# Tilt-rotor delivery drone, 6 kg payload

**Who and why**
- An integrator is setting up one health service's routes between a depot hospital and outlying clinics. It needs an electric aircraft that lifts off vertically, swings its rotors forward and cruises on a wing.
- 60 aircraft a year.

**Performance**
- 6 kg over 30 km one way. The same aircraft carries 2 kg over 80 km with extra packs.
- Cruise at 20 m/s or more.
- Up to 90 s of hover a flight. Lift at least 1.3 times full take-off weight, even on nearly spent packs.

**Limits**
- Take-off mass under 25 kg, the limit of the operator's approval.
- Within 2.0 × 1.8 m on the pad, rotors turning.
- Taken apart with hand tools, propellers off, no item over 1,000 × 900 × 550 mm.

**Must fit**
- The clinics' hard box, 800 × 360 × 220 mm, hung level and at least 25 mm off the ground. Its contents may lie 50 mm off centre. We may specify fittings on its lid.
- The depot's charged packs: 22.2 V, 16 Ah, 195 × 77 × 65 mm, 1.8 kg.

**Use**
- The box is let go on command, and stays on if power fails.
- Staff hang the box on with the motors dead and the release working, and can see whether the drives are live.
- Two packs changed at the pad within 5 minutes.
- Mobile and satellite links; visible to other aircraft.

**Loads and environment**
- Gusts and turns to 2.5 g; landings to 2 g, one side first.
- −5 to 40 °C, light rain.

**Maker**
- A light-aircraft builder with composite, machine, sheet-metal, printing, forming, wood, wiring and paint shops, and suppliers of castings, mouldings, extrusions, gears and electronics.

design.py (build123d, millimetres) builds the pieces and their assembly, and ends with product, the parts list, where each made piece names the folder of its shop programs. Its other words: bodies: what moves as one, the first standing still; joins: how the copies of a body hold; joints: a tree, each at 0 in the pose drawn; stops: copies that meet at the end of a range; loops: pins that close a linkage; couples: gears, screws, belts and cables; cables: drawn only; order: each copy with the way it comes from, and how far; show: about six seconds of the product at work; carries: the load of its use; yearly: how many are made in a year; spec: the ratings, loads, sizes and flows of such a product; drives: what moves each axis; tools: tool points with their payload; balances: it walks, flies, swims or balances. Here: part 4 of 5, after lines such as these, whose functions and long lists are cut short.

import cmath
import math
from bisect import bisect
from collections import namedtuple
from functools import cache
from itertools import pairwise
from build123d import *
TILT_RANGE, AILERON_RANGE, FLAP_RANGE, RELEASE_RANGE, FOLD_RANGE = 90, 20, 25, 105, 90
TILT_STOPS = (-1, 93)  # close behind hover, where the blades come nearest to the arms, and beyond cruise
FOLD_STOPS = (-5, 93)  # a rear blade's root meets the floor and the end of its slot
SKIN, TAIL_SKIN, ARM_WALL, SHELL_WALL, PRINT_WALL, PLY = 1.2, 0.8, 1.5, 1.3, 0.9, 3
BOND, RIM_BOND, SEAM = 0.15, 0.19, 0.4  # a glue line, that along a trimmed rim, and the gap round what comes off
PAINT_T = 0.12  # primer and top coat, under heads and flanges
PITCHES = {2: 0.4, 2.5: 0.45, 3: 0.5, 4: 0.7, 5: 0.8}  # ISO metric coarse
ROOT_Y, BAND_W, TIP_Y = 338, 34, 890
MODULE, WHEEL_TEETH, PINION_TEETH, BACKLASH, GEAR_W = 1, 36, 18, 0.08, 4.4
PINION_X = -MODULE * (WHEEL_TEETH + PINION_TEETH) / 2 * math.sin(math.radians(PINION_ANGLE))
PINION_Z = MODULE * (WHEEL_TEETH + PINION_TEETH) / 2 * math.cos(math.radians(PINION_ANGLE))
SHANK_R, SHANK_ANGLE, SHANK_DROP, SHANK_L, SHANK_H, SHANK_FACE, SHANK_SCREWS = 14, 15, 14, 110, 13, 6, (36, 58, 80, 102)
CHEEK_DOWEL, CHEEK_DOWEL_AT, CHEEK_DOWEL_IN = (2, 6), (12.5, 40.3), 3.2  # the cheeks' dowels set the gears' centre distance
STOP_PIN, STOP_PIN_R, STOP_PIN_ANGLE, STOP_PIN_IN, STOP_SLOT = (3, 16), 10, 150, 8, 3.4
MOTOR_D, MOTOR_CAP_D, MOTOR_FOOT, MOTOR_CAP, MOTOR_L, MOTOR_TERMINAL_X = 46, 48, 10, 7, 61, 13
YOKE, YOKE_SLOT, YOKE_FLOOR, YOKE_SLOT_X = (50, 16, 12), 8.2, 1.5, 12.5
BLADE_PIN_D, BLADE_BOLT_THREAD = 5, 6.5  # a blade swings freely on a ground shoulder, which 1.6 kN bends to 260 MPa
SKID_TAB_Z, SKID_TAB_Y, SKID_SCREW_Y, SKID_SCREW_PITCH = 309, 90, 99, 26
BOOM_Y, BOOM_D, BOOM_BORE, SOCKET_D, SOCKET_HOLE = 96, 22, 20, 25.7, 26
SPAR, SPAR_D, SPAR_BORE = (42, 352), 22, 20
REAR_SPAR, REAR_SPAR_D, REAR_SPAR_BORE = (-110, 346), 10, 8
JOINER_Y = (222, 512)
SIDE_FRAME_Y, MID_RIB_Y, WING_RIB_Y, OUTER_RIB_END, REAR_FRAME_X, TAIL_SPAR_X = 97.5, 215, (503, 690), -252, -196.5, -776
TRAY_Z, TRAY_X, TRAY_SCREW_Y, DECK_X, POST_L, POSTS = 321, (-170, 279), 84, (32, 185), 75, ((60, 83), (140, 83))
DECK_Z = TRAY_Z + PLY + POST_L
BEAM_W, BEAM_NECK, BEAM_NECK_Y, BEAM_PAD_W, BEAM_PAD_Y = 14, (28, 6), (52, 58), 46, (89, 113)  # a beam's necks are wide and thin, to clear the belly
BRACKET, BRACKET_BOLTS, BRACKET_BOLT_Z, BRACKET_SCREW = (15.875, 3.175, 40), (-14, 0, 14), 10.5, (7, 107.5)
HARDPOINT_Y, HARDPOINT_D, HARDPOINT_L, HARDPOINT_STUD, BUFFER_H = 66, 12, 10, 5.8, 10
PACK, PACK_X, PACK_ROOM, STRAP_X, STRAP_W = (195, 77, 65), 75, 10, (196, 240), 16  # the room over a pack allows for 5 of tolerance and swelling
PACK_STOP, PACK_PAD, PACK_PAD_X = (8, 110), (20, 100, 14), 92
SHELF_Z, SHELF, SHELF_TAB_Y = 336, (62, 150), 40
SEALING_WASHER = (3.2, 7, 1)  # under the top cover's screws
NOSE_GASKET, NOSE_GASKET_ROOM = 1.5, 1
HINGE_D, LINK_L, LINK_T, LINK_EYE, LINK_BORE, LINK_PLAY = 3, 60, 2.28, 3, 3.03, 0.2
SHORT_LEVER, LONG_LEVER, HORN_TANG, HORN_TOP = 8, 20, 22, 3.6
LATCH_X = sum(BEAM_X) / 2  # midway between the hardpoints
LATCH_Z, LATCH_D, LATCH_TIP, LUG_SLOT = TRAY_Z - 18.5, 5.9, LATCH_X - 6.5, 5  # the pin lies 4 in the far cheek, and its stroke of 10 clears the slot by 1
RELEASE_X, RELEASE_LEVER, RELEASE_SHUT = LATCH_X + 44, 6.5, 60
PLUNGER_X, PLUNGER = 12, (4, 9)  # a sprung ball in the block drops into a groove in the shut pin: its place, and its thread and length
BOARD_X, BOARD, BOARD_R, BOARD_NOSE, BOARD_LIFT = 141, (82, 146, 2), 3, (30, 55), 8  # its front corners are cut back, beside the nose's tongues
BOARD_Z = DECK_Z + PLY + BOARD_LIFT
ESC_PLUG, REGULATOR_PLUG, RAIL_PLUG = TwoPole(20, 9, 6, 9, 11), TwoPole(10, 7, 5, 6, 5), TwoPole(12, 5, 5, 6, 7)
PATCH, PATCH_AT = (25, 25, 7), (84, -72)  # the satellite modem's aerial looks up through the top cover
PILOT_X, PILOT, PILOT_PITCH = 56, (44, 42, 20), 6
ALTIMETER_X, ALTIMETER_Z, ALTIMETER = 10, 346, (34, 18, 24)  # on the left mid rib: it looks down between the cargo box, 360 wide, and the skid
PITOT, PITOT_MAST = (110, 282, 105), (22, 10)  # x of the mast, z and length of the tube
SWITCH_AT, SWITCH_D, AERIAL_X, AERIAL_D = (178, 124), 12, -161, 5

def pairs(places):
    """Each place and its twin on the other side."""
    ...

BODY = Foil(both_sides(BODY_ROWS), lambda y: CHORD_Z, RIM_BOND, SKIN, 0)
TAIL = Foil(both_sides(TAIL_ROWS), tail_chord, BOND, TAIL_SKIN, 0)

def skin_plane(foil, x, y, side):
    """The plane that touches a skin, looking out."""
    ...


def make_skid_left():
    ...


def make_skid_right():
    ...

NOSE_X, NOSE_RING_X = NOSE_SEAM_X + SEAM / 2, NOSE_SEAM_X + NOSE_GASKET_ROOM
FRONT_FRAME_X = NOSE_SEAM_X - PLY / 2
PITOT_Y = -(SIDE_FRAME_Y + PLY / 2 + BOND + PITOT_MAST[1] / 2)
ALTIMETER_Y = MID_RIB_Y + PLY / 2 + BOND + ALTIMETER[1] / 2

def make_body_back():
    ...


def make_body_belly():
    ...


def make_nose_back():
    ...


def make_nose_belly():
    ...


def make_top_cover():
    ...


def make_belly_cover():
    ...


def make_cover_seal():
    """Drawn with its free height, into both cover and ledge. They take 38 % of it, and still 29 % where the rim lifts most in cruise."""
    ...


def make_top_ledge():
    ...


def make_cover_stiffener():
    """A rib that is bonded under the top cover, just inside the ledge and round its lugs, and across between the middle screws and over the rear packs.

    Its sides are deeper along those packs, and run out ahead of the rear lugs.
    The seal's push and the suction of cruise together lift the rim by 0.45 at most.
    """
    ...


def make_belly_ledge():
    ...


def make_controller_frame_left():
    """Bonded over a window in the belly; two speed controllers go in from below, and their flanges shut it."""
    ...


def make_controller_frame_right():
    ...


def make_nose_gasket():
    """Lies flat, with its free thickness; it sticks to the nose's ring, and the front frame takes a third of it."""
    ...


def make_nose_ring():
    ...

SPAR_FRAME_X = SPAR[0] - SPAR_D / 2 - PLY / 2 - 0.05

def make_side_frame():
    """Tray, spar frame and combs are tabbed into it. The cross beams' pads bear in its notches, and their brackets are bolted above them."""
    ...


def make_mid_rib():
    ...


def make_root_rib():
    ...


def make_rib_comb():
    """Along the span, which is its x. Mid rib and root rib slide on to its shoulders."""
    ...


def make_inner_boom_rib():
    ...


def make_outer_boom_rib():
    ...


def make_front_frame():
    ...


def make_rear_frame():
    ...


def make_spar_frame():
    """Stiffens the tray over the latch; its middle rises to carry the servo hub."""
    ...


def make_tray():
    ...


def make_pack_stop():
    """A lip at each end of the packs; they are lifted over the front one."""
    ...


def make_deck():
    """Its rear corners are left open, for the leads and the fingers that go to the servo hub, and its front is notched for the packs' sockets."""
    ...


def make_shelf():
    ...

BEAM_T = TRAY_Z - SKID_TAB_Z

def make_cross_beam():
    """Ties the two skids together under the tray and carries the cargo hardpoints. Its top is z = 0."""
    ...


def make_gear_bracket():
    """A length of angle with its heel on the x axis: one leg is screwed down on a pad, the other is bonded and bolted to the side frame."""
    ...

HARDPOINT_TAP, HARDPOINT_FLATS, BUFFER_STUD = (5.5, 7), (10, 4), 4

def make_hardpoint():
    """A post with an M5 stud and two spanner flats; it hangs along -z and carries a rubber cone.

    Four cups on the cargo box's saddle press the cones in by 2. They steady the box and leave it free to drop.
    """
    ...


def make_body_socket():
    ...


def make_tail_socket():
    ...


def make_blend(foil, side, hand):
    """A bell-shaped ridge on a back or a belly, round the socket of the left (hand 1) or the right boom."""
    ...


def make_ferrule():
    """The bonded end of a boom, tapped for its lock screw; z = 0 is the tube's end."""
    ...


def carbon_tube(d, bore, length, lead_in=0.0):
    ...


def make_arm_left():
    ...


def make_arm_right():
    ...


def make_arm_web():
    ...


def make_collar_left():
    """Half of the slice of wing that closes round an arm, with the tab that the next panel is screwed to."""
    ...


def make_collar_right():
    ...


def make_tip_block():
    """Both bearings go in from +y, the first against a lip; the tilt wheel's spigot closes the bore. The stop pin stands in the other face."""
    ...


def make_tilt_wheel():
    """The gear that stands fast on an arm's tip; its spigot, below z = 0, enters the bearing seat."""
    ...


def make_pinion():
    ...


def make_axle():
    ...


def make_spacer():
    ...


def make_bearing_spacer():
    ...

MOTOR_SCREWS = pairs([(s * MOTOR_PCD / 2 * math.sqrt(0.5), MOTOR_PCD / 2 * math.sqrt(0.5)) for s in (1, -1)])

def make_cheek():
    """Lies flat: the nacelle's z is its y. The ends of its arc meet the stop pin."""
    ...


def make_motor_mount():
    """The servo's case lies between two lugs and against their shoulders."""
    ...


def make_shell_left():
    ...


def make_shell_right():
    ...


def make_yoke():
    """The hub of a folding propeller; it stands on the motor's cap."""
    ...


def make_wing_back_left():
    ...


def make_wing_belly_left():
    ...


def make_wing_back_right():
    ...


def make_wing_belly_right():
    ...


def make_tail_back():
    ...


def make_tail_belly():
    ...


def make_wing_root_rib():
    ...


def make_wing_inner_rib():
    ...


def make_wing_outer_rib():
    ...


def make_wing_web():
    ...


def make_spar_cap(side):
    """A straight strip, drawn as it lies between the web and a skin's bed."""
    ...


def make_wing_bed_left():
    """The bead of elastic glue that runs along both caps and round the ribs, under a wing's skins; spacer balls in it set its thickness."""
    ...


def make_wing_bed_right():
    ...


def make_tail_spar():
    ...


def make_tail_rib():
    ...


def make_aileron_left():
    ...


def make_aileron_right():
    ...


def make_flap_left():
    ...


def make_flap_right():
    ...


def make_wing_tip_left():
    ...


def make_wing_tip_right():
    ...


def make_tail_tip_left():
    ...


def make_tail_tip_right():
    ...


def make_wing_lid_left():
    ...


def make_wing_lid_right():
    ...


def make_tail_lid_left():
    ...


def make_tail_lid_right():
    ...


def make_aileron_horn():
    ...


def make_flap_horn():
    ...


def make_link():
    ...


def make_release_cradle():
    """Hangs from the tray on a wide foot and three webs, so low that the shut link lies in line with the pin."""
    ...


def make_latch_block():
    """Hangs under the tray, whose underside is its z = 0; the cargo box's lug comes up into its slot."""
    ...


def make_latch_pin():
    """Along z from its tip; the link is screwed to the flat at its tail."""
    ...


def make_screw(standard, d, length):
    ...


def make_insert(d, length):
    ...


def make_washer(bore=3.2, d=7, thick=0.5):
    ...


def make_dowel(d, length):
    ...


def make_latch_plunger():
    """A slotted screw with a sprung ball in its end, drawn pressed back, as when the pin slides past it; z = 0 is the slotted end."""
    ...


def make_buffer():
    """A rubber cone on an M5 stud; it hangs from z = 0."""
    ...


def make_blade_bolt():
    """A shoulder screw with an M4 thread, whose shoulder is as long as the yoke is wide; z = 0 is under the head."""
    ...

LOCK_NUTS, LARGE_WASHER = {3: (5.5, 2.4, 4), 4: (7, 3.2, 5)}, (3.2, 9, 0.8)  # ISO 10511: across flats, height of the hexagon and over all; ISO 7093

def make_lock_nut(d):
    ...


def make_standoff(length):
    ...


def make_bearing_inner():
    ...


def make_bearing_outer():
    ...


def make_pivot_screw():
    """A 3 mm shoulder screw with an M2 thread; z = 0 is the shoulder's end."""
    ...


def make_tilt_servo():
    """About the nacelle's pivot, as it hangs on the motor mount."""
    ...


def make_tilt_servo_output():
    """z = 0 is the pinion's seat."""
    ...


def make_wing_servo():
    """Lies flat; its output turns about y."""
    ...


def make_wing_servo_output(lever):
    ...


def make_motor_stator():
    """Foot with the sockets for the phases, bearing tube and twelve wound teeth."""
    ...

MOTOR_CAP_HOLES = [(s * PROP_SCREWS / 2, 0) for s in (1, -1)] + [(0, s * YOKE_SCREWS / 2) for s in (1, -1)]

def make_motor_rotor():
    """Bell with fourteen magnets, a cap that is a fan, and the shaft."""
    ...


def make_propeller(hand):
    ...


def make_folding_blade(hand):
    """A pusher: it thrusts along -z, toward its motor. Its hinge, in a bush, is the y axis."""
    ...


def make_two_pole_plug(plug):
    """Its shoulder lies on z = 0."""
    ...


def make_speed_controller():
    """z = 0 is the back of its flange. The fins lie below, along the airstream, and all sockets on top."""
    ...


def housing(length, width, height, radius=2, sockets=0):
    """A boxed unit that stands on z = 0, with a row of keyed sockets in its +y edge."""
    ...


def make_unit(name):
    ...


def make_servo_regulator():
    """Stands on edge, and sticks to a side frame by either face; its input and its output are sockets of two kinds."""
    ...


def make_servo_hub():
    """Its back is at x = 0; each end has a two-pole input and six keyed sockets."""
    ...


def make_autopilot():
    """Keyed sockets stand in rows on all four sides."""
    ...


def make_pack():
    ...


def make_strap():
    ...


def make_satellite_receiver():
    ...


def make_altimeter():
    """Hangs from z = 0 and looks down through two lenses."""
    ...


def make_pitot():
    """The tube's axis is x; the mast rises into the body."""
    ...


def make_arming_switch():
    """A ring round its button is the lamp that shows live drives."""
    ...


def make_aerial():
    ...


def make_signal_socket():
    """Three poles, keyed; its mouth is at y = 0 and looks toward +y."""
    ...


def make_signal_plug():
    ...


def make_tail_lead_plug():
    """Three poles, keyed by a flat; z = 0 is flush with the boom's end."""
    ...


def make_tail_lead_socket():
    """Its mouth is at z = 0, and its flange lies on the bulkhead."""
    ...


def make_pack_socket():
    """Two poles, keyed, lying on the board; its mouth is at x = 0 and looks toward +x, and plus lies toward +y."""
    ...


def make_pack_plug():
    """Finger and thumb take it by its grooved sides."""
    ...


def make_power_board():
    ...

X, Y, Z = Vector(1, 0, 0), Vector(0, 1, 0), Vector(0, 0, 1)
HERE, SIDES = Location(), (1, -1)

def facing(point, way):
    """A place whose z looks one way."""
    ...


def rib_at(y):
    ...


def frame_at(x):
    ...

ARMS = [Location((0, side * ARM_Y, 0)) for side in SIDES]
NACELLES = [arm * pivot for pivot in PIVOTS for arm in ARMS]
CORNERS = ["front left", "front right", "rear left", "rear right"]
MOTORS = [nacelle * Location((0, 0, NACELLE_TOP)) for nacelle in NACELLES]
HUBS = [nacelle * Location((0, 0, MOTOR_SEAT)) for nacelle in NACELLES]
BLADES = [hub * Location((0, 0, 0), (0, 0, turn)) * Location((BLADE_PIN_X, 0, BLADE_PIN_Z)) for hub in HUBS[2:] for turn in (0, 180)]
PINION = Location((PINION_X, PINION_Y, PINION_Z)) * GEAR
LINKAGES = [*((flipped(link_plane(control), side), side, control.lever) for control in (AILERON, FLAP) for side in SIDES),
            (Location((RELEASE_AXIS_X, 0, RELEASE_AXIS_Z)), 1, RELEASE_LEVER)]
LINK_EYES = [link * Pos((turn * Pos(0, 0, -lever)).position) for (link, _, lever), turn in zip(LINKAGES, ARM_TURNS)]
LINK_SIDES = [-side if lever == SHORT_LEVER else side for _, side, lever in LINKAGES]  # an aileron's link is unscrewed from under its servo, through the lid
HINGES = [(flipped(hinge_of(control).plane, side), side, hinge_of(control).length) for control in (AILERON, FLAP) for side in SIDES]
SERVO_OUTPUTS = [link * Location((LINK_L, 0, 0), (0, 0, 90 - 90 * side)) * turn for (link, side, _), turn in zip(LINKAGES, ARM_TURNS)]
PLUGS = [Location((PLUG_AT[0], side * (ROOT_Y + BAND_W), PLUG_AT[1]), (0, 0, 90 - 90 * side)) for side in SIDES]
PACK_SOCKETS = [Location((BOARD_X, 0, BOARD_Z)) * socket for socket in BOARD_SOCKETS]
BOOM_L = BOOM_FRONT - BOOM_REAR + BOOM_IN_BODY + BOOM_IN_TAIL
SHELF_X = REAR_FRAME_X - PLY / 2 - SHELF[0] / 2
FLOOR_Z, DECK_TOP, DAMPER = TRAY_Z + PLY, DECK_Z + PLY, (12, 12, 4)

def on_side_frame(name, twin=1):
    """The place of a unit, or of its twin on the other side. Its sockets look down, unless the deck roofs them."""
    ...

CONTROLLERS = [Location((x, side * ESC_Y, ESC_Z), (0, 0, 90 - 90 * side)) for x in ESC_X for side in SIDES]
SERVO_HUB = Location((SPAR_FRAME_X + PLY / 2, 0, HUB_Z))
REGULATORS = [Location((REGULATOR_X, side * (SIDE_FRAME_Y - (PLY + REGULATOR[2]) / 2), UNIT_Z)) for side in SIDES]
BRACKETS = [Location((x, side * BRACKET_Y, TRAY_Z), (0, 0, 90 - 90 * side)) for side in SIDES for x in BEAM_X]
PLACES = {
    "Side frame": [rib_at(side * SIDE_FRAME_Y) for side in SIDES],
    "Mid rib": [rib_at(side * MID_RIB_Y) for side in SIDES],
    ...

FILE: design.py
def copies(piece, places):
    return [place * piece for place in places]


if __name__ == "__main__":
    assembly = Compound(children=[
        HERE * make_body_belly(),  # Body belly-1
        HERE * make_body_back(),  # Body back-1
        HERE * make_nose_belly(),  # Nose belly-1
        HERE * make_nose_back(),  # Nose back-1
        HERE * make_nose_ring(),  # Nose ring-1
        frame_at(NOSE_RING_X - NOSE_GASKET / 2) * make_nose_gasket(),  # Nose gasket-1
        HERE * make_top_cover(),  # Top cover-1
        HERE * make_cover_stiffener(),  # Cover stiffener-1
        HERE * make_cover_seal(),  # Cover seal-1
        HERE * make_belly_cover(),  # Belly cover-1
        HERE * make_top_ledge(),  # Top ledge-1
        HERE * make_belly_ledge(),  # Belly ledge-1
        *copies(make_insert(3, 4), PLACES["Cover insert"]),  # Cover insert
        *copies(make_screw("ISO7380", 3, 6), PLACES["Cover screw"]),  # Cover screw
        *copies(make_screw("ISO7380", 3, 20), PLACES["Nose screw"]),  # Nose screw
        *copies(make_washer(*SEALING_WASHER), PLACES["Sealing washer"]),  # Sealing washer
        *copies(make_side_frame(), PLACES["Side frame"]),  # Side frame
        *copies(make_mid_rib(), PLACES["Mid rib"]),  # Mid rib
        *copies(make_root_rib(), PLACES["Root rib"]),  # Root rib
        *copies(make_rib_comb(), PLACES["Rib comb"]),  # Rib comb
        frame_at(FRONT_FRAME_X) * make_front_frame(),  # Front frame-1
        frame_at(SPAR_FRAME_X) * make_spar_frame(),  # Spar frame-1
        frame_at(REAR_FRAME_X) * make_rear_frame(),  # Rear frame-1
        *copies(make_inner_boom_rib(), PLACES["Inner boom rib"]),  # Inner boom rib
        *copies(make_outer_boom_rib(), PLACES["Outer boom rib"]),  # Outer boom rib
        facing((SPAR[0], -ROOT_Y - BAND_W, SPAR[1]), Y) * carbon_tube(SPAR_D, SPAR_BORE, 2 * (ROOT_Y + BAND_W)),  # Spar tube-1
        *copies(carbon_tube(REAR_SPAR_D, REAR_SPAR_BORE, ROOT_Y + BAND_W - SIDE_FRAME_Y + PLY / 2), PLACES["Rear spar tube"]),  # Rear spar tube
        Location((0, 0, TRAY_Z)) * make_tray(),  # Tray-1
        *copies(make_pack_stop(), PLACES["Pack stop"]),  # Pack stop
        *copies(make_cross_beam(), PLACES["Cross beam"]),  # Cross beam
        *copies(make_screw("ISO7380", 3, 8), PLACES["Tray screw"]),  # Tray screw
        *copies(make_gear_bracket(), BRACKETS),  # Gear bracket
        *copies(make_washer(*LARGE_WASHER), PLACES["Large washer"]),  # Large washer
        *copies(make_screw("ISO7380", 3, 12), PLACES["Bracket bolt"]),  # Bracket bolt
        *copies(make_lock_nut(3), PLACES["Bracket nut"]),  # Bracket nut
        *copies(make_screw("ISO7380", 4, 12), PLACES["Bracket screw"]),  # Bracket screw
        *copies(make_hardpoint(), PLACES["Hardpoint"]),  # Hardpoint
        *copies(make_buffer(), PLACES["Buffer"]),  # Buffer
        HERE * make_skid_left(),  # Skid left-1
        HERE * make_skid_right(),  # Skid right-1
        *copies(make_screw("ISO7380", 5, 16), PLACES["Skid screw"]),  # Skid screw
        Location((0, 0, DECK_Z + PLY / 2)) * make_deck(),  # Deck-1
        *copies(make_standoff(POST_L), PLACES["Deck post"]),  # Deck post
        *copies(make_screw("ISO7380", 3, 10), PLACES["Post screw"]),  # Post screw
        Location((SHELF_X, 0, SHELF_Z)) * make_shelf(),  # Shelf-1
        Location((BOARD_X, 0, BOARD_Z)) * make_power_board(),  # Power board-1
        *copies(make_standoff(BOARD_LIFT), PLACES["Board standoff"]),  # Board standoff
        *copies(make_screw("ISO7380", 3, 6), PLACES["Board screw"]),  # Board screw
        *copies(make_pack_socket(), PACK_SOCKETS),  # Pack socket
        *copies(make_pack_plug(), PACK_SOCKETS[:2]),  # Pack plug
        *copies(make_pack(), PLACES["Pack"]),  # Pack
        *copies(make_strap(), PLACES["Pack strap"]),  # Pack strap
        Location((PACK_PAD_X, 0, DECK_Z - PACK_PAD[2])) * housing(*PACK_PAD, 1),  # Pack pad-1
        *copies(housing(*DAMPER, 1), PLACES["Damper"]),  # Damper
        Location((PILOT_X, 0, DECK_TOP + DAMPER[2])) * make_autopilot(),  # Autopilot-1
        *copies(make_servo_regulator(), REGULATORS),  # Servo regulator
        *copies(make_two_pole_plug(REGULATOR_PLUG), PLACES["Regulator plug"]),  # Regulator plug
        *copies(make_two_pole_plug(RAIL_PLUG), PLACES["Servo rail plug"]),  # Servo rail plug
        SERVO_HUB * make_servo_hub(),  # Servo hub-1
        on_side_frame("Transponder") * make_unit("Transponder"),  # Transponder-1
        on_side_frame("Transponder aerial") * make_unit("Transponder aerial"),  # Transponder aerial-1
        on_side_frame("Airspeed sensor") * make_unit("Airspeed sensor"),  # Airspeed sensor-1
        *copies(make_unit("Control receiver"), PLACES["Control receiver"]),  # Control receiver
        on_side_frame("Mobile modem") * make_unit("Mobile modem"),  # Mobile modem-1
        on_side_frame("Satellite modem") * make_unit("Satellite modem"),  # Satellite modem-1
        Location((*PATCH_AT, DECK_TOP)) * housing(*PATCH),  # Satellite aerial-1
        *copies(make_satellite_receiver(), PLACES["Satellite receiver"]),  # Satellite receiver
        Location((ALTIMETER_X, ALTIMETER_Y, ALTIMETER_Z)) * make_altimeter(),  # Altimeter-1
        Location((PITOT[0], PITOT_Y, PITOT[1])) * make_pitot(),  # Pitot tube-1
        skin_plane(BODY, *SWITCH_AT, 1).offset(PAINT_T).location * make_arming_switch(),  # Arming switch-1
        skin_plane(BODY, AERIAL_X, 0, 1).offset(BOND).location * make_aerial(),  # Aerial-1
        *copies(make_signal_socket(), PLUGS),  # Signal socket
        *copies(make_signal_plug(), PLUGS),  # Signal plug
        Location((LATCH_X, 0, TRAY_Z)) * make_latch_block(),  # Latch block-1
        *copies(make_screw("ISO10642", 3, 10), PLACES["Latch screw"]),  # Latch screw
        Plane((LATCH_TIP, 0, LATCH_Z), x_dir=-Z, z_dir=X).location * make_latch_pin(),  # Latch pin-1
        *copies(make_latch_plunger(), PLACES["Latch plunger"]),  # Latch plunger
        LINKAGES[4][0] * make_release_cradle(),  # Release cradle-1
        *copies(make_screw("ISO7380", 2.5, 6), PLACES["Release servo screw"]),  # Release servo screw
        *copies(make_arm_left(), ARMS),  # Arm half left
        *copies(make_arm_right(), ARMS),  # Arm half right
        *copies(make_arm_web(), PLACES["Arm web"]),  # Arm web
        *copies(make_collar_left(), ARMS),  # Collar left
        *copies(make_collar_right(), ARMS),  # Collar right
        *copies(make_insert(4, 6), PLACES["Lock insert"]),  # Lock insert

        *copies(make_screw("ISO7380", 4, 8), PLACES["Lock screw"]),  # Lock screw
        HERE * make_controller_frame_left(),  # Controller frame left-1
        HERE * make_controller_frame_right(),  # Controller frame right-1
        *copies(make_speed_controller(), CONTROLLERS),  # Speed controller
        *copies(make_two_pole_plug(ESC_PLUG), PLACES["Controller plug"]),  # Controller plug
        *copies(make_insert(3, 4), PLACES["Controller insert"]),  # Controller insert
        *copies(make_screw("ISO7380", 3, 6), PLACES["Controller screw"]),  # Controller screw
        *copies(make_tip_block(), NACELLES),  # Tip block
        *copies(make_screw("ISO10642", 3, 8), PLACES["Shank screw"]),  # Shank screw
        *copies(make_dowel(*STOP_PIN), PLACES["Stop pin"]),  # Stop pin
        *copies(make_bearing_outer(), PLACES["Bearing"]),  # Bearing outer ring
        *copies(make_bearing_inner(), PLACES["Bearing"]),  # Bearing inner ring
        *copies(make_axle(), PLACES["Axle"]),  # Axle
        *copies(make_spacer(), PLACES["Spacer"]),  # Spacer
        *copies(make_bearing_spacer(), PLACES["Bearing spacer"]),  # Bearing spacer
        *copies(make_tilt_wheel(), PLACES["Tilt wheel"]),  # Tilt wheel
        *copies(make_screw("ISO10642", 3, 10), PLACES["Wheel screw"]),  # Wheel screw
        *copies(make_motor_mount(), NACELLES),  # Motor mount
        *copies(make_tilt_servo(), NACELLES),  # Tilt servo
        *copies(make_tilt_servo_output(), PLACES["Pinion"]),  # Tilt servo output
        *copies(make_screw("ISO4762", 2.5, 6), PLACES["Tilt servo screw"]),  # Tilt servo screw
        *copies(make_pinion(), PLACES["Pinion"]),  # Pinion
        *copies(make_cheek(), PLACES["Cheek"]),  # Cheek
        *copies(make_dowel(*CHEEK_DOWEL), PLACES["Cheek dowel"]),  # Cheek dowel
        *copies(make_screw("ISO7380", 3, 8), PLACES["Cheek screw"]),  # Cheek screw
        *copies(make_washer(), PLACES["Washer"]),  # Washer
        *copies(make_screw("ISO7380", 3, 6), PLACES["End screw"]),  # End screw
        *copies(make_shell_left(), NACELLES),  # Nacelle shell left
        *copies(make_shell_right(), NACELLES),  # Nacelle shell right
        *copies(make_screw("ISO7380", 3, 10), PLACES["Shell screw"]),  # Shell screw
        *copies(make_screw("ISO7380", 3, 5), PLACES["Short shell screw"]),  # Short shell screw
        *copies(make_motor_stator(), MOTORS),  # Motor stator
        *copies(make_motor_rotor(), PLACES["Motor rotor"]),  # Motor rotor
        *copies(make_screw("ISO4762", 3, 10), PLACES["Motor screw"]),  # Motor screw
        HUBS[0] * make_propeller(-1),  # Propeller clockwise-1
        HUBS[1] * make_propeller(1),  # Propeller anticlockwise-1
        *copies(make_screw("ISO4762", 3, 25), PLACES["Propeller screw"]),  # Propeller screw
        *copies(make_yoke(), HUBS[2:]),  # Yoke
        *copies(make_screw("ISO4762", 3, 14), PLACES["Yoke screw"]),  # Yoke screw
        *copies(make_folding_blade(1), BLADES[:2]),  # Blade anticlockwise
        *copies(make_folding_blade(-1), BLADES[2:]),  # Blade clockwise
        *copies(make_blade_bolt(), PLACES["Blade bolt"]),  # Blade bolt
        *copies(make_lock_nut(4), PLACES["Blade nut"]),  # Blade nut
        HERE * make_wing_belly_left(),  # Wing belly left-1
        HERE * make_wing_belly_right(),  # Wing belly right-1
        HERE * make_wing_back_left(),  # Wing back left-1
        HERE * make_wing_back_right(),  # Wing back right-1
        HINGES[0][0] * make_wing_tip_left(),  # Wing tip left-1
        HINGES[1][0] * make_wing_tip_right(),  # Wing tip right-1
        HINGES[0][0] * make_aileron_left(),  # Aileron left-1
        HINGES[1][0] * make_aileron_right(),  # Aileron right-1
        HERE * make_wing_lid_left(),  # Wing lid left-1
        HERE * make_wing_lid_right(),  # Wing lid right-1
        *copies(make_wing_root_rib(), PLACES["Wing root rib"]),  # Wing root rib
        *copies(make_wing_inner_rib(), PLACES["Wing inner rib"]),  # Wing inner rib
        *copies(make_wing_outer_rib(), PLACES["Wing outer rib"]),  # Wing outer rib
        *copies(make_wing_web(), PLACES["Wing web"]),  # Wing web
        *copies(make_spar_cap(1), PLACES["Wing web"]),  # Upper spar cap
        *copies(make_spar_cap(-1), PLACES["Wing web"]),  # Lower spar cap
        HERE * make_wing_bed_left(),  # Wing bed left-1
        HERE * make_wing_bed_right(),  # Wing bed right-1
        *copies(carbon_tube(SPAR_BORE - 0.1, SPAR_BORE - 3, JOINER_Y[1] - JOINER_Y[0], 1), PLACES["Joiner"]),  # Joiner
        *copies(carbon_tube(REAR_SPAR_BORE - 0.1, 0, JOINER_Y[1] - JOINER_Y[0] - 90, 1), PLACES["Alignment rod"]),  # Alignment rod
        *copies(carbon_tube(HINGE_D, 0, HINGES[0][2] + 8), PLACES["Hinge rod"][:2]),  # Aileron hinge rod
        *copies(make_aileron_horn(), PLACES["Horn"][:2]),  # Aileron horn
        *copies(make_body_socket(), PLACES["Body socket"]),  # Body socket
        *copies(make_tail_socket(), PLACES["Tail socket"]),  # Tail socket
        HERE * make_blend(BODY, -1, 1),  # Body belly blend left-1
        HERE * make_blend(BODY, -1, -1),  # Body belly blend right-1
        HERE * make_blend(BODY, 1, 1),  # Body back blend left-1
        HERE * make_blend(BODY, 1, -1),  # Body back blend right-1
        HERE * make_blend(TAIL, -1, 1),  # Tail belly blend left-1
        HERE * make_blend(TAIL, -1, -1),  # Tail belly blend right-1
        HERE * make_blend(TAIL, 1, 1),  # Tail back blend left-1
        HERE * make_blend(TAIL, 1, -1),  # Tail back blend right-1
        *copies(carbon_tube(BOOM_D, BOOM_BORE, BOOM_L), PLACES["Boom"]),  # Boom
        *copies(make_ferrule(), PLACES["Boom ferrule"]),  # Boom ferrule
        *copies(make_tail_lead_plug(), PLACES["Tail lead plug"]),  # Tail lead plug
        *copies(make_tail_lead_socket(), PLACES["Tail lead socket"]),  # Tail lead socket
        *copies(make_screw("ISO7380", 4, 6), PLACES["Boom screw"]),  # Boom screw
        HERE * make_tail_belly(),  # Tail belly-1
        HERE * make_tail_back(),  # Tail back-1
        frame_at(TAIL_SPAR_X) * make_tail_spar(),  # Tail spar-1
        rib_at(0) * make_tail_rib(),  # Tail rib-1
        HINGES[2][0] * make_tail_tip_left(),  # Tail tip left-1
        HINGES[3][0] * make_tail_tip_right(),  # Tail tip right-1
        HINGES[2][0] * make_flap_left(),  # Tail flap left-1
        HINGES[3][0] * make_flap_right(),  # Tail flap right-1
        HERE * make_tail_lid_left(),  # Tail lid left-1
        HERE * make_tail_lid_right(),  # Tail lid right-1
        *copies(carbon_tube(HINGE_D, 0, HINGES[2][2] + 8), PLACES["Hinge rod"][2:]),  # Flap hinge rod
        *copies(make_flap_horn(), PLACES["Horn"][2:]),  # Flap horn
        *copies(make_wing_servo(), PLACES["Wing servo"]),  # Wing servo
        *copies(make_wing_servo_output(SHORT_LEVER), SERVO_OUTPUTS[:2]),  # Short servo arm
        *copies(make_wing_servo_output(LONG_LEVER), SERVO_OUTPUTS[2:4]),  # Long servo arm
        SERVO_OUTPUTS[4] * make_wing_servo_output(RELEASE_LEVER),  # Release servo arm-1
        *copies(make_insert(2.5, 4), PLACES["Servo insert"]),  # Servo insert
        *copies(make_screw("ISO7380", 2.5, 12), PLACES["Lid screw"]),  # Lid screw
        *copies(make_link(), PLACES["Link"]),  # Link
        *copies(make_pivot_screw(), PLACES["Pivot screw"]),  # Pivot screw
    ])


# ======== The product

WHITE, CARBON = "white paint", "#161616 plastic"
HANDS = ("left", "right")


def numbers(vector):
    return [round(v, 4) for v in vector]


def spot(place, x=0, y=0, z=0):
    return numbers((place * Location((x, y, z))).position)


def heading(place, x=0, y=0, z=0):
    return numbers(((place * Location((x, y, z))).position - place.position).normalized())


def named(piece, *which):
    return [f"{piece}-{k}" for k in which]


def share(piece, k, count=1):
    """The copies of a piece that belong to the k-th of several like units."""
    return named(piece, *range(k * count + 1, (k + 1) * count + 1))


def made(material, finish, *names):
    return {name: {"folder": name.lower().replace(" ", "_"), "material": material, "finish": finish} for name in names}


def handed(*names):
    return [f"{name} {hand}" for name in names for hand in HANDS]


def bought(name, material, finish, grams, threads=()):
    return {"bought": name, "material": material, "finish": finish, "grams": grams, **({"threads": list(threads)} if threads else {})}


def thread(d, start, end, male=False):
    return {"male": male, "d": d, "pitch": PITCHES[d], "from": list(start), "to": list(end)}


def screws(finish, **sizes):
    return {name.replace("_", " "): {"bought": size, "finish": finish} for name, size in sizes.items()}


# The 15 x 10 propeller gives 44 N at 7600 rpm and 1.07 N m, and 72 N at 9800 rpm and 1.72 N m. Through 49 milliohms of pack, leads, switch, controller
# and winding, the motor gives 72 N from 22.2 V, 1.6 times the weight at 18 kg, and still 65 N from spent packs at 20.8 V.
MOTOR = "brushless outrunner motor 3637, 580 KV, 22.2 V, 2100 W, 75 A, 110 A peak, two ball bearings, bullet sockets"
# The tilt takes 188 of the servo's 270 degrees: the gears are meshed at the hover stop with the servo about 40 from its end, and the autopilot trims the rest.
# Its torque is limited to 1.05 N m, which is 2 at the joint.
TILT_SERVO_UNIT = "digital mini servo 35 x 15 x 29, steel gears, magnetic encoder, 7.4 V, 2 N m, 270 deg, programmable ends and torque limit, plug-in lead"
WING_SERVO_UNIT = "digital wing servo 30 x 10 x 35, metal gears, 7.4 V, 1 N m, plug-in lead, with aluminium arm"
BLEND_GRAMS = {"Body belly": 2, "Body back": 0.8, "Tail belly": 4.5, "Tail back": 0.3}

PIECES = {
    **made("ASA", WHITE, "Body belly", "Body back", "Nose belly", "Nose back", "Top cover", "Belly cover", "Tail belly", "Tail back", *handed("Wing belly", "Wing back")),
    **made("PC", WHITE, *handed("Arm half")),
    **made("PA12", WHITE, "Body socket", "Tail socket", *handed("Collar", "Nacelle shell", "Wing tip", "Aileron", "Wing lid", "Tail tip", "Tail flap", "Tail lid")),
    **made("PA12", "white plastic", "Nose ring", "Top ledge", "Cover stiffener", "Belly ledge", "Release cradle", *handed("Controller frame")),
    **made("foam", "black foam", "Nose gasket"),
    **made("plywood", "plywood", "Side frame", "Mid rib", "Root rib", "Front frame", "Spar frame", "Rear frame", "Tray", "Deck", "Shelf", "Arm web",
           "Pack stop", "Rib comb", "Inner boom rib", "Outer boom rib", "Wing root rib", "Wing inner rib", "Wing outer rib", "Wing web", "Tail spar", "Tail rib"),
    **made("aluminium 6061-T6", "aluminium", "Gear bracket", "Hardpoint", "Boom ferrule", "Spacer", "Bearing spacer", "Link", "Aileron horn", "Flap horn"),
    **made("aluminium 7075-T6", "aluminium", "Cross beam", "Tip block", "Motor mount", "Cheek", "Latch block", "Tilt wheel"),
    **made("aluminium 7075-T6", "black anodised", "Yoke", *handed("Skid")),
    **made("stainless steel 303", "stainless steel", "Axle", "Latch pin"),
    **made("brass C360", "brass", "Pinion"),
    **made("FR4", "green", "Power board"),
    **screws("blackened steel", Cover_screw="ISO7380 M3x6", Nose_screw="ISO7380 M3x20", Skid_screw="ISO7380 M5x16", Shell_screw="ISO7380 M3x10",
             Short_shell_screw="ISO7380 M3x5", Propeller_screw="ISO4762 M3x25", Yoke_screw="ISO4762 M3x14", Blade_nut="ISO10511 M4"),
    **screws("stainless steel", Tray_screw="ISO7380 M3x8", Post_screw="ISO7380 M3x10", Board_screw="ISO7380 M3x6", Latch_screw="ISO10642 M3x10",
             Release_servo_screw="ISO7380 M2.5x6", Lock_screw="ISO7380 M4x8", Controller_screw="ISO7380 M3x6", Wheel_screw="ISO10642 M3x10",
             Tilt_servo_screw="ISO4762 M2.5x6", Cheek_screw="ISO7380 M3x8", End_screw="ISO7380 M3x6", Motor_screw="ISO4762 M3x10", Boom_screw="ISO7380 M4x6",
             Bracket_bolt="ISO7380 M3x12", Bracket_nut="ISO10511 M3", Bracket_screw="ISO7380 M4x12",
             Lid_screw="ISO7380 M2.5x12", Washer="ISO7089 M3", Shank_screw="ISO10642 M3x8", Bearing_outer_ring="BEARING 686", Bearing_inner_ring="BEARING 686"),
    **screws("brass", Cover_insert="INSERT M3x4", Controller_insert="INSERT M3x4", Lock_insert="INSERT M4x6", Servo_insert="INSERT M2.5x4"),
    "Blade bolt": bought("shoulder screw 5 x 16, M4, hardened stainless, ground", "stainless steel 420", "blackened steel", 4.8,
                         [thread(4, (0, 0, -YOKE[1]), (0, 0, -YOKE[1] - BLADE_BOLT_THREAD), True)]),
    "Cheek dowel": bought("hardened dowel pin 2 m6 x 6, stainless, ISO 8734", "stainless steel 420", "stainless steel", 0.15),
    "Stop pin": bought("hardened dowel pin 3 m6 x 16, stainless, ISO 8734", "stainless steel 420", "stainless steel", 0.9),
    "Latch plunger": bought("ball spring plunger M4 x 9, slotted, ball 2.5, stroke 0.8, 6 to 12 N, stainless", "stainless steel", "stainless steel", 0.6,
                            [thread(4, (0, 0, 0), (0, 0, -PLUNGER[1]), True)]),
    "Large washer": bought("large washer ISO7093 M3, 9 x 0.8, stainless", "stainless steel", "stainless steel", 0.35),
    "Sealing washer": bought("bonded sealing washer M3, 3.2 x 7 x 1, stainless with a nitrile lip", "stainless steel", "stainless steel", 0.2),
    "Buffer": bought("rubber cone buffer 12 x 10, M5 stud, progressive: 5 N at 2 mm, 100 N at 5 mm", "rubber EPDM", "white rubber", 3, [thread(5, (0, 0, 0), (0, 0, BUFFER_STUD), True)]),
    **{name: bought("epoxy resin filled with microballoons", "epoxy resin", WHITE, grams) for skin, grams in BLEND_GRAMS.items() for name in handed(f"{skin} blend")},
    **{name: bought("elastic polyurethane adhesive, 50 Shore A, with 1.5 mm spacer balls", "polyurethane rubber", "grey rubber", 21) for name in handed("Wing bed")},
    "Cover seal": bought("self-adhesive soft EPDM sealing foam 3 x 5, 1.2 m", "foam", "black foam", 2),
    "Pivot screw": bought("shoulder screw 3 x 2.7, M2", "stainless steel", "stainless steel", 0.4, [thread(2, (0, 0, 0), (0, 0, -LINK_T), True)]),
    "Deck post": bought("hexagon standoff M3 x 75, female-female, aluminium", "aluminium", "aluminium", 4,
                        [thread(3, (0, 0, 0), (0, 0, 10)), thread(3, (0, 0, POST_L), (0, 0, POST_L - 10))]),
    "Board standoff": bought("brass pillar M3 x 8, tapped through", "brass", "brass", 1, [thread(3, (0, 0, 0), (0, 0, BOARD_LIFT))]),
    "Spar tube": bought("roll-wrapped carbon tube 22 x 20 x 744", "carbon fibre", CARBON, 76),
    "Rear spar tube": bought("roll-wrapped carbon tube 10 x 8 x 276", "carbon fibre", CARBON, 12),
    "Upper spar cap": bought("pultruded carbon strip 6 x 2 x 490", "carbon fibre", CARBON, 9),
    "Lower spar cap": bought("pultruded carbon strip 6 x 2 x 490", "carbon fibre", CARBON, 9),
    "Joiner": bought("ground carbon tube 19.9 x 17 x 290, one end chamfered", "carbon fibre", CARBON, 38),
    "Alignment rod": bought("ground carbon rod 7.9 x 200, one end chamfered", "carbon fibre", CARBON, 15),
    "Boom": bought("roll-wrapped carbon tube 22 x 20 x 426", "carbon fibre", CARBON, 44),
    "Aileron hinge rod": bought("carbon rod 3 x 349", "carbon fibre", CARBON, 4),
    "Flap hinge rod": bought("carbon rod 3 x 261", "carbon fibre", CARBON, 3),
    "Motor stator": bought(MOTOR, "copper on silicon steel", "black anodised", 190, [thread(3, (x, y, 0), (x, y, 7.5)) for x, y in MOTOR_SCREWS]),
    "Motor rotor": bought(MOTOR, "aluminium and steel", "black anodised", 130, [thread(3, (x, y, MOTOR_L), (x, y, MOTOR_L - 6.6)) for x, y in MOTOR_CAP_HOLES]),
    "Propeller clockwise": bought("carbon propeller 15 x 10, clockwise", "carbon fibre", CARBON, 45),
    "Propeller anticlockwise": bought("carbon propeller 15 x 10, anticlockwise", "carbon fibre", CARBON, 45),
    "Blade clockwise": bought("folding carbon pusher blade 15 x 10, clockwise, 8 mm root with a 5 mm bush", "carbon fibre", CARBON, 17),
    "Blade anticlockwise": bought("folding carbon pusher blade 15 x 10, anticlockwise, 8 mm root with a 5 mm bush", "carbon fibre", CARBON, 17),
    "Speed controller": bought("brushless speed controller 6S 120 A, sealed, on a finned flange, with thermistor, keyed supply socket, plug-in leads", "aluminium", "aluminium", 75),
    "Controller plug": bought("keyed two-pole plug, right-angled, 4.5 mm contacts, 90 A, 120 A peak", "PA6", "yellow plastic", 8),
    "Regulator plug": bought("keyed two-pole plug, 2 mm contacts, 15 A", "PA6", "red plastic", 1),
    "Servo rail plug": bought("keyed two-pole plug, 3.5 mm contacts, 30 A", "PA6", "blue plastic", 2),
    "Tilt servo": bought(TILT_SERVO_UNIT, "aluminium", "red anodised", 37),
    "Tilt servo output": bought(TILT_SERVO_UNIT, "steel", "steel", 3, [thread(3, (0, 0, GEAR_W - 0.2), (0, 0, -3))]),
    "Wing servo": bought(WING_SERVO_UNIT, "aluminium", "red anodised", 26),
    "Short servo arm": bought(WING_SERVO_UNIT, "aluminium", "aluminium", 2, [thread(2, (0, LINK_T / 2, -SHORT_LEVER), (0, -LINK_T / 2, -SHORT_LEVER))]),
    "Long servo arm": bought(WING_SERVO_UNIT, "aluminium", "white paint", 2.5, [thread(2, (0, LINK_T / 2, -LONG_LEVER), (0, -LINK_T / 2, -LONG_LEVER))]),
    "Release servo arm": bought(WING_SERVO_UNIT, "aluminium", "aluminium", 2, [thread(2, (0, LINK_T / 2, -RELEASE_LEVER), (0, -LINK_T / 2, -RELEASE_LEVER))]),
    "Pack": bought("lithium polymer battery pack 6S 22.2 V 16 Ah 15 C, with 200 A fuse, protection board and thermistor", "lithium polymer", "#27405e plastic", 1800),
    "Pack strap": {**bought("hook-and-loop battery strap 16 x 500", "webbing", "black fabric", 8), "flexible": True},
    "Pack pad": bought("self-adhesive foam pad 20 x 100 x 14", "foam", "black foam", 1),
    "Pack socket": bought("two-pole board connector, lying, 7 mm contacts, 150 A, 250 A peak", "PA6", "yellow plastic", 14),
    "Pack plug": bought("two-pole anti-spark plug with grip, 7 mm contacts, 150 A, 250 A peak", "PA6", "yellow plastic", 17),
    "Signal socket": bought("keyed connector socket, 3 poles, 5 A", "PA6", "black plastic", 1),
    "Signal plug": bought("keyed connector plug, 3 poles, 5 A", "PA6", "black plastic", 1),
    "Tail lead socket": bought("round blind-mate connector socket 13 mm, keyed, 3 poles, 5 A", "PA6", "black plastic", 2),
    "Tail lead plug": bought("round blind-mate connector plug 13 mm, keyed, 3 poles, 5 A", "PA6", "black plastic", 2),
    "Damper": bought("self-adhesive damping pad 12 x 12 x 4", "foam", "black foam", 0.2),
    "Autopilot": bought("autopilot with inertial unit and barometer, four motor outputs, serial servo bus, two 5 V feeds, 3 W", "aluminium", "orange anodised", 70),
    "Servo regulator": bought("servo supply regulator 22.2 V to 7.4 V 20 A, potted, keyed 15 A input and 30 A output sockets", "aluminium", "blue anodised", 36),
    "Servo hub": bought("servo power hub, two decoupled 7.4 V inputs on 30 A plugs, serial input, outputs with a 5 A electronic fuse each", "aluminium", "black anodised", 45),
    "Transponder": bought("ADS-B transponder 5 V 1 W", "ABS", "black plastic", 20),
    "Transponder aerial": bought("printed aerial for 1090 MHz, self-adhesive, with coaxial socket", "FR4", "black plastic", 4),
    "Airspeed sensor": bought("differential pressure sensor 5 V", "ABS", "black plastic", 6),
    "Control receiver": bought("2.4 GHz control receiver 5 V, with built-in aerial", "ABS", "grey plastic", 15),
    "Mobile modem": bought("4G modem 5 V 3 W", "aluminium", "aluminium", 40),
    "Satellite modem": bought("satellite telemetry modem 5 V 1 W", "aluminium", "aluminium", 36),
    "Satellite aerial": bought("ceramic patch aerial for 1620 MHz, 25 x 25 x 7, self-adhesive, with coaxial socket", "ceramic", "grey plastic", 12),
    "Satellite receiver": bought("satellite navigation receiver with magnetometer 5 V", "ABS", "black plastic", 33),
    "Altimeter": bought("laser altimeter 5 V 0.6 W", "ABS", "black plastic", 20),
    "Pitot tube": bought("pitot tube on a mast", "aluminium", WHITE, 18),
    "Arming switch": bought("sealed latching push switch 12 mm, two poles, gold contacts, 36 V, a 1 kilohm resistor in series with each contact, with a red 2 V ring lamp", "stainless steel", "stainless steel", 7),
    "Aerial": bought("stub aerial for 4G", "ABS", "white plastic", 3),
}

PLANNED_THREADS = {
    "Cross beam": [*(thread(5, (x, y, -BEAM_T), (x, y, 0)) for x, y in pairs([(s * SKID_SCREW_PITCH / 2, SKID_SCREW_Y) for s in SIDES])),
                   *(thread(5, (0, s * HARDPOINT_Y, -BEAM_NECK[1]), (0, s * HARDPOINT_Y, 0)) for s in SIDES)],
    "Hardpoint": [thread(5, (0, 0, 1.5), (0, 0, HARDPOINT_STUD), True)],
}
for piece, planned in PLANNED_THREADS.items():
    PIECES[piece]["threads"] = planned

BLADE_COPIES = [*named("Blade anticlockwise", 1, 2), *named("Blade clockwise", 1, 2)]
HUB_COPIES = ["Propeller clockwise-1", "Propeller anticlockwise-1", "Yoke-1", "Yoke-2"]
SURFACES = [name.lower() for name in handed("Aileron", "Tail flap")]
SURFACE_COPIES = [f"{name}-1" for name in handed("Aileron", "Tail flap")]
FRAME_COPIES = [f"{name}-1" for name in handed("Wing tip", "Tail tip")] + ["Release cradle-1"]
LID_COPIES = [f"{name}-1" for name in handed("Wing lid", "Tail lid")]
HORN_COPIES = [*named("Aileron horn", 1, 2), *named("Flap horn", 1, 2)]
ROD_COPIES = [*named("Aileron hinge rod", 1, 2), *named("Flap hinge rod", 1, 2)]
SERVO_ARM_COPIES = [*named("Short servo arm", 1, 2), *named("Long servo arm", 1, 2), "Release servo arm-1"]

bodies, joints, stops, couples, loops, drives = {"airframe": ["Body belly-1"]}, [], [], [], [], []


def hinge(name, on, moves, place, axis, **more):
    joints.append({"name": name, "type": "hinge", "on": on, "moves": moves, "at": spot(place), "axis": heading(place, *axis), **more})


for k, (corner, nacelle) in enumerate(zip(CORNERS, NACELLES)):
    washers, end_screws = share("Washer", k, 3), share("End screw", k, 3)
    bodies[f"{corner} nacelle"] = [
        *(copy for piece, count in (("Motor mount", 1), ("Cheek", 2), ("Cheek dowel", 4), ("Cheek screw", 2), ("Axle", 1), ("Spacer", 2), ("Bearing spacer", 1), ("Bearing inner ring", 2), ("Tilt servo", 1),
                                    ("Tilt servo screw", 2), ("Motor stator", 1), ("Motor screw", 4), ("Nacelle shell left", 1), ("Nacelle shell right", 1),
                                    ("Shell screw", 4), ("Short shell screw", 2)) for copy in share(piece, k, count)), *washers[:2], *end_screws[:2]]
    bodies[f"{corner} pinion"] = [*share("Pinion", k), *share("Tilt servo output", k), washers[2], end_screws[2]]
    bodies[f"{corner} rotor"] = [*share("Motor rotor", k), HUB_COPIES[k], *(share("Propeller screw", k, 2) if k < 2 else [
        copy for piece, count in (("Yoke screw", 2), ("Blade bolt", 2), ("Blade nut", 2)) for copy in share(piece, k - 2, count)])]
    hinge(f"{corner} tilt", "airframe", f"{corner} nacelle", nacelle, Y, range=list(TILT_STOPS))
    stops += [{"joint": f"{corner} tilt", "at": angle, "between": [f"Cheek-{2 * k + 2}", f"Stop pin-{k + 1}"]} for angle in joints[-1]["range"]]
    hinge(f"{corner} pinion", f"{corner} nacelle", f"{corner} pinion", nacelle * PINION, Z)
    hinge(f"{corner} rotor", f"{corner} nacelle", f"{corner} rotor", HUBS[k], Z if k < 2 else -Z)
    couples.append({"follows": f"{corner} pinion", "drive": f"{corner} tilt", "ratio": WHEEL_TEETH / PINION_TEETH, "between": [f"Pinion-{k + 1}", f"Tilt wheel-{k + 1}"]})
    drives.append({"joint": f"{corner} tilt", "by": [f"Tilt servo-{k + 1}", f"Tilt servo output-{k + 1}"], "rated": 2, "peak": 2, "speed": 60})
    drives.append({"joint": f"{corner} rotor", "by": [f"Motor stator-{k + 1}", f"Motor rotor-{k + 1}"], "rated": 1.2, "peak": 1.72, "speed": 58800})

# The rear blades swing freely: turning spreads them, the airstream folds them in cruise, and at rest they hang down.
BLADE_JOINTS = [f"{corner} blade {n}" for corner in CORNERS[2:] for n in (1, 2)]
for k, (name, place) in enumerate(zip(BLADE_JOINTS, BLADES)):
    bodies[name] = [BLADE_COPIES[k]]
    hinge(name, f"{CORNERS[2 + k // 2]} rotor", name, place, -Y, range=list(FOLD_STOPS), holds_by="posed")
    stops += [{"joint": name, "at": angle, "between": [BLADE_COPIES[k], HUB_COPIES[2 + k // 2]]} for angle in FOLD_STOPS]

for k, (name, (link, _, _), eye, side) in enumerate(zip([*SURFACES, "cargo release"], LINKAGES, LINK_EYES, LINK_SIDES)):
    near, far = share("Pivot screw", k, 2)
    servo = [f"Wing servo-{k + 1}", SERVO_ARM_COPIES[k]]
    bodies[f"{name} arm"], bodies[f"{name} link"] = [SERVO_ARM_COPIES[k], far], [f"Link-{k + 1}"]
    if k < 4:
        reach = AILERON_RANGE if k < 2 else FLAP_RANGE
        bodies[name] = [SURFACE_COPIES[k], HORN_COPIES[k], near]
        hinge(name, "airframe", name, link, Y, range=[-reach, reach])
        hinge(f"{name} servo", "airframe", f"{name} arm", link * Location((LINK_L, 0, 0)), Y)
    else:
        bodies["latch"] = ["Latch pin-1", near]
        hinge(name, "airframe", f"{name} arm", link * Location((LINK_L, 0, 0)), -Y, range=[0, RELEASE_RANGE])
        joints.append({"name": "latch", "type": "slide", "on": "airframe", "moves": "latch", "at": [LATCH_X, 0, LATCH_Z], "axis": [1, 0, 0]})
    hinge(f"{name} link", f"{name} arm", f"{name} link", eye * Location((LINK_L, side * (LINK_T + LINK_PLAY), 0)), Y)
    loops.append({"between": [f"{name} link", name if k < 4 else "latch"], "at": spot(eye, 0, side * (LINK_T + LINK_PLAY), 0), "axis": heading(link, *Y)})
    drives.append({"joint": name, "by": servo, "rated": 0.6, "peak": 1, "speed": 400})


def joined(how, piece, *others):
    return [[piece, other, how] for other in others]


LEFT_UNITS = ["Servo regulator-1", "Transponder-1", "Transponder aerial-1", "Mobile modem-1", "Control receiver-1"]
RIGHT_UNITS = ["Servo regulator-2", "Satellite modem-1", "Airspeed sensor-1", "Control receiver-2"]
BODY_RIBS = [*named("Side frame", 1, 2), *named("Mid rib", 1, 2), *named("Root rib", 1, 2), "Front frame-1", "Rear frame-1"]
CONTROLLER_FRAMES = [f"{name}-1" for name in handed("Controller frame")]
BOOM_RIBS = [f"{where} boom rib-{n}" for n in (1, 2) for where in ("Inner", "Outer")]
# Glue is filled epoxy, with a fillet of it behind each seam of the skins; but the wings' skins, which grow and shrink by 1.3 along their carbon caps over 30 K,
# lie on caps and ribs in elastic beds. Joiners and plugs are bonded while wings and tail are on the body.
# Every screw that goes into metal has medium thread locker; the bolts of blades and gear brackets have nylon-insert nuts.
joins = [
    *joined("glue", "Body belly-1", "Body back-1", "Belly ledge-1", *CONTROLLER_FRAMES, *BODY_RIBS, *BOOM_RIBS, *named("Body socket", 1, 2)),
    *joined("glue", "Body back-1", "Top ledge-1", *BODY_RIBS, *BOOM_RIBS, *named("Body socket", 1, 2)),
    *joined("glue", "Body back-1", "Arming switch-1"), *joined("glue", "Top cover-1", "Aerial-1"),  # each has its own nut behind the skin, and sealant
    *joined("glue", "Body socket-1", *BOOM_RIBS[:2]), *joined("glue", "Body socket-2", *BOOM_RIBS[2:]),
    *joined("glue", "Nose ring-1", "Nose back-1", "Nose belly-1"), *joined("glue", "Nose back-1", "Nose belly-1"),
    *joined("glue", "Spar tube-1", *BODY_RIBS[:6], "Spar frame-1"),
    *joined("glue", "Tray-1", *named("Side frame", 1, 2), "Spar frame-1", "Front frame-1", "Release cradle-1", *named("Pack stop", 1, 2)),
    *joined("glue", "Rear frame-1", "Shelf-1", *named("Side frame", 1, 2), *BOOM_RIBS, *named("Body socket", 1, 2)),
    *joined("glue", "Front frame-1", *named("Side frame", 1, 2)), *joined("glue", "Spar frame-1", *named("Side frame", 1, 2)),
    *joined("glue", "Side frame-1", *share("Gear bracket", 0, 2)), *joined("glue", "Side frame-2", *share("Gear bracket", 1, 2), "Pitot tube-1"),
    *joined("glue", "Top cover-1", "Cover stiffener-1"),
    *joined("solder", "Power board-1", *share("Pack socket", 0, 4)),
    # Units, pads and seals stick by double-sided tape, and peel off to be changed
    *joined("glue", "Shelf-1", *named("Satellite receiver", 1, 2)), *joined("glue", "Mid rib-1", "Altimeter-1"), *joined("glue", "Spar frame-1", "Servo hub-1"),
    *joined("glue", "Top ledge-1", "Cover seal-1"), *joined("glue", "Nose ring-1", "Nose gasket-1"),
    *joined("glue", "Side frame-1", *LEFT_UNITS), *joined("glue", "Side frame-2", *RIGHT_UNITS),
    *joined("glue", "Deck-1", "Pack pad-1", "Satellite aerial-1", *share("Damper", 0, 4)), *joined("glue", "Autopilot-1", *share("Damper", 0, 4)),
    # Plugs hold by their sprung contacts and pull out by hand, and straps close by hook and loop
    *([f"{lead} plug-{k}", f"{lead} socket-{k}", "press"] for lead in ("Pack", "Signal", "Tail lead") for k in (1, 2)),
    *([f"Controller plug-{k}", f"Speed controller-{k}", "press"] for k in range(1, 5)), *joined("press", "Servo hub-1", *named("Servo rail plug", 3, 4)),
    *(join for k in (1, 2) for join in joined("press", f"Servo regulator-{k}", f"Regulator plug-{k}", f"Servo rail plug-{k}")),
    *(join for strap in named("Pack strap", 1, 2) for join in joined("tie", strap, "Tray-1", *named("Pack", 1, 2))),
    # Inserts are knurled, and are pressed in hot
    *joined("press", "Top ledge-1", *share("Cover insert", 0, 4)), *joined("press", "Belly ledge-1", *share("Cover insert", 1, 4)),
    *joined("press", "Nose ring-1", *named("Cover insert", 9, 10)),
    *joined("glue", "Tail belly-1", "Tail back-1"),
    *(join for skin in ("Tail belly-1", "Tail back-1") for join in joined("glue", skin, "Tail spar-1", "Tail rib-1", *FRAME_COPIES[2:4], *named("Tail socket", 1, 2))),
    *(join for k, frame in enumerate(FRAME_COPIES) for join in joined("press", frame, *share("Servo insert", k, 2))),
    *(join for k in range(4) for join in ([ROD_COPIES[k], FRAME_COPIES[k], "glue"], [HORN_COPIES[k], SURFACE_COPIES[k], "glue"])),
]
for k, hand in enumerate(HANDS):
    n = k + 1
    ribs, caps = [f"Wing {piece} rib-{n}" for piece in ("root", "inner", "outer")], [f"Upper spar cap-{n}", f"Lower spar cap-{n}"]
    inner_collar, outer_collar = f"Collar {HANDS[1 - k]}-{n}", f"Collar {hand}-{n}"
    joins += [
        *joined("glue", f"Rear spar tube-{n}", f"Side frame-{n}", f"Mid rib-{n}", f"Root rib-{n}", f"Arm web-{n}"),
        *joined("glue", f"Arm web-{n}", "Spar tube-1", f"Arm half left-{n}", f"Arm half right-{n}", f"Tip block-{n}", f"Tip block-{n + 2}"),
        *joined("glue", f"Arm half left-{n}", f"Arm half right-{n}", f"Collar left-{n}", f"Tip block-{n}", f"Tip block-{n + 2}"), *joined("glue", f"Arm half right-{n}", f"Collar right-{n}"),
        *joined("glue", inner_collar, f"Root rib-{n}"), *joined("glue", outer_collar, f"Signal socket-{n}"),
        *joined("press", inner_collar, f"Lock insert-{n}"), *joined("press", outer_collar, f"Lock insert-{n + 2}"),
        *joined("press", CONTROLLER_FRAMES[k], *share("Controller insert", k, 2), *share("Controller insert", k + 2, 2)),
        *(join for comb in share("Rib comb", k, 2) for join in joined("glue", comb, f"Side frame-{n}", f"Mid rib-{n}", f"Root rib-{n}")),
        *joined("glue", f"Wing belly {hand}-1", f"Wing back {hand}-1", FRAME_COPIES[k]), *joined("glue", f"Wing back {hand}-1", FRAME_COPIES[k]),
        *joined("glue", f"Wing bed {hand}-1", f"Wing belly {hand}-1", f"Wing back {hand}-1", *caps, *ribs),
        *joined("glue", f"Wing web-{n}", *ribs, *caps),
        *joined("glue", f"Joiner-{n}", *ribs[:2]), *joined("glue", f"Alignment rod-{n}", *ribs[:2]), *joined("glue", ribs[0], f"Signal plug-{n}"),
        *joined("glue", f"Boom-{n}", f"Boom ferrule-{n}", f"Tail socket-{n}"), *joined("glue", "Tail spar-1", f"Tail socket-{n}"),
        *(join for skin in BLEND_GRAMS for join in joined("glue", f"{skin} blend {hand}-1", f"{skin}-1", f"{skin[:4]} socket-{n}")),
        *joined("glue", f"Boom ferrule-{n}", f"Tail lead plug-{n}"), *joined("glue", f"Body socket-{n}", f"Tail lead socket-{n}"),
    ]

for k in range(4):
    joins += joined("press", f"Tip block-{k + 1}", *share("Bearing outer ring", k, 2), f"Stop pin-{k + 1}") + joined("press", f"Motor mount-{k + 1}", *share("Cheek dowel", k, 4))


def put(names, way=None, travel=60):
    names = [names] if isinstance(names, str) else names
    return {"put": names} if way is None else {"put": names, "from": numbers(Vector(way)), "travel": travel}


def poured(*names):
    return {"put": list(names), "in_place": "poured"}


def driven(piece, which, travel=30, way=1):
    """Screws, inserts and sleeves go in along their own axes."""
    return [put(f"{piece}-{k}", heading(PLACES[piece][k - 1], 0, 0, way), travel) for k in which]


def run(k, count):
    return range(k * count + 1, (k + 1) * count + 1)


def group(name, steps, way, travel):
    return [{"group": name, "steps": steps}, put(f"@{name}", way, travel)]


def tip_steps(k):
    """A tip block takes its stop pin, bearings, axle and wheel."""
    near, far = (put([f"Bearing outer ring-{n}", f"Bearing inner ring-{n}"], Y, 25) for n in run(k, 2))
    return [put(f"Tip block-{k + 1}"), *driven("Stop pin", [k + 1], 15), far, put(f"Axle-{k + 1}", Y, 40), put(f"Bearing spacer-{k + 1}", Y, 30), near,
            put(f"Tilt wheel-{k + 1}", Y, 20), *driven("Wheel screw", run(k, 3), 15)]


def nacelle_steps(k):
    """Motor, servo and pinion are built on their mount, meshed with the wheel and closed in."""
    n, up = k + 1, Vector(heading(NACELLES[k], *Z))
    head = [put(f"Motor mount-{n}"), *driven("Cheek dowel", run(k, 4), 10), put([f"Motor stator-{n}", f"Motor rotor-{n}"], up, 30), *driven("Motor screw", run(k, 4)),
            put([f"Tilt servo-{n}", f"Tilt servo output-{n}"], Y, 45), *driven("Tilt servo screw", run(k, 2)),
            put(f"Pinion-{n}", Y, 15), *driven("Washer", [3 * n], 10), *driven("End screw", [3 * n], 15)]
    return [*driven("Spacer", run(k, 2), 15), *group(f"head {n}", head, heading(NACELLES[k], PINION_X, 0, PINION_Z), 60),
            *(put(f"Cheek-{c}", Y * side, 20) for c, side in zip(run(k, 2), SIDES)), *driven("Cheek screw", run(k, 2), 15),
            *driven("Washer", run(k, 3)[:2], 10), *driven("End screw", run(k, 3)[:2], 15),
            put(f"Nacelle shell left-{n}", Y, 40), put(f"Nacelle shell right-{n}", -Y, 40), *driven("Shell screw", run(k, 4), 15), *driven("Short shell screw", run(k, 2), 15)]


def arm_steps(k):
    n, side = k + 1, SIDES[k]
    steps = [put(f"Arm web-{n}")]
    for corner in (k, k + 2):
        steps += [*group(f"tip {corner + 1}", tip_steps(corner), Y, 40), *driven("Shank screw", run(corner, len(SHANK_SCREWS)), 15)]
    steps += [put(f"Arm half left-{n}", Y, 40), put(f"Arm half right-{n}", -Y, 40), put(f"Collar left-{n}", Y, 40), put(f"Collar right-{n}", -Y, 40),
              *driven("Lock insert", (n, n + 2), 15), put(f"Signal socket-{n}", Y * side, 15)]
    return steps + nacelle_steps(k) + nacelle_steps(k + 2)


def link_steps(k):
    return [put(f"Link-{k + 1}", heading(LINKAGES[k][0], 0, LINK_SIDES[k], 0), 12), *driven("Pivot screw", run(k, 2), 8)]


def servo_step(k, way):
    return put([f"Wing servo-{k + 1}", SERVO_ARM_COPIES[k]], way, 40)


def hinge_steps(k):
    """A control surface is hinged in its frame; an aileron brings its servo and link with it."""
    link, side, _ = LINKAGES[k]
    forward, down, inboard = heading(link, *X), heading(link, *-Z), heading(link, 0, -side, 0)
    if k < 2:
        drive = [put(f"Link-{k + 1}"), put(HORN_COPIES[k], heading(link, 0, side, 0), 10), servo_step(k, heading(link, *Z)), *driven("Pivot screw", run(k, 2), 8)]
        surface = [put(SURFACE_COPIES[k]), *group(f"aileron drive {k + 1}", drive, forward, 60)]
    else:
        surface = [put(SURFACE_COPIES[k]), put(HORN_COPIES[k], forward, 40)]
    return [put(FRAME_COPIES[k]), *driven("Servo insert", run(k, 2), 25), *group(SURFACES[k], surface, down, 60), put(ROD_COPIES[k], inboard, 380)]


def lid_steps(k):
    return [put(LID_COPIES[k], heading(LINKAGES[k][0], *-Z), 40), *driven("Lid screw", run(k, 2))]


def wing_steps(k):
    n, hand, inboard = k + 1, HANDS[k], Y * -SIDES[k]
    return [put(f"Lower spar cap-{n}"), put(f"Wing web-{n}", Z, 70),
            put([f"Wing inner rib-{n}", f"Wing outer rib-{n}"], Z, 70), put(f"Wing root rib-{n}", inboard, 20), put(f"Upper spar cap-{n}", Z, 70),
            put([f"Joiner-{n}", f"Alignment rod-{n}", f"Signal plug-{n}"], inboard, 160), poured(f"Wing bed {hand}-1"), put(f"Wing belly {hand}-1", -Z, 70),
            *group(f"wing tip {hand}", hinge_steps(k), Z, 80), put(f"Wing back {hand}-1", Z, 80), *lid_steps(k)]


def propeller_steps(k):
    if k < 2:
        return [put(HUB_COPIES[k], Z, 30), *driven("Propeller screw", run(k, 2), 35)]
    hub = [put(HUB_COPIES[k])]
    for b in run(k - 2, 2):
        hub += [put(BLADE_COPIES[b - 1], heading(BLADES[b - 1], *X), 20), *driven("Blade bolt", [b]), *driven("Blade nut", [b], 10)]
    return [*group(f"folding propeller {k - 1}", hub, -Z, 30), *driven("Yoke screw", run(k - 2, 2))]


def blend_step(panel):
    return poured(*(f"{name}-1" for name in handed(f"{panel} belly blend", f"{panel} back blend")))


def side_steps(k):
    """A side frame takes its gear brackets and its units, and slides on to the tray's tabs."""
    bolts, side = run(k, 2 * len(BRACKET_BOLTS)), SIDES[k]
    steps = [put(f"Side frame-{k + 1}"), put(share("Gear bracket", k, 2), Y * side, 20), *driven("Large washer", bolts, 10), *driven("Bracket bolt", bolts, 20),
             *driven("Bracket nut", bolts, 10), put((LEFT_UNITS, RIGHT_UNITS)[k], Y * -side, 20)]
    return [*group(f"{HANDS[k]} side", steps, Y * side, 60), *driven("Bracket screw", run(k, 4), 20)]


def pack_step(n):
    """A pack's front is lifted over the stop, and it slides out of the foam pad."""
    lift = math.asin((PLY + 0.4) / PACK[0])
    return {**put(f"Pack-{n}", (math.cos(lift), 0, math.sin(lift)), 260), "turn": {"at": [PACK_X, 0, FLOOR_Z], "axis": [0, -1, 0], "angle": round(math.degrees(lift), 2)}}


DECK_STEPS = [put("Deck-1"), put("Pack pad-1", -Z, 10), put(share("Board standoff", 0, 4), Z, 15), *driven("Board screw", run(0, 4)),
              *group("board", [put("Power board-1"), put(share("Pack socket", 0, 2), -Z, 20), put(share("Pack socket", 1, 2), Z, 20)], Z, 30), *driven("Board screw", run(1, 4)),
              put([*share("Damper", 0, 4), "Satellite aerial-1"], Z, 10), put("Autopilot-1", Z, 30)]
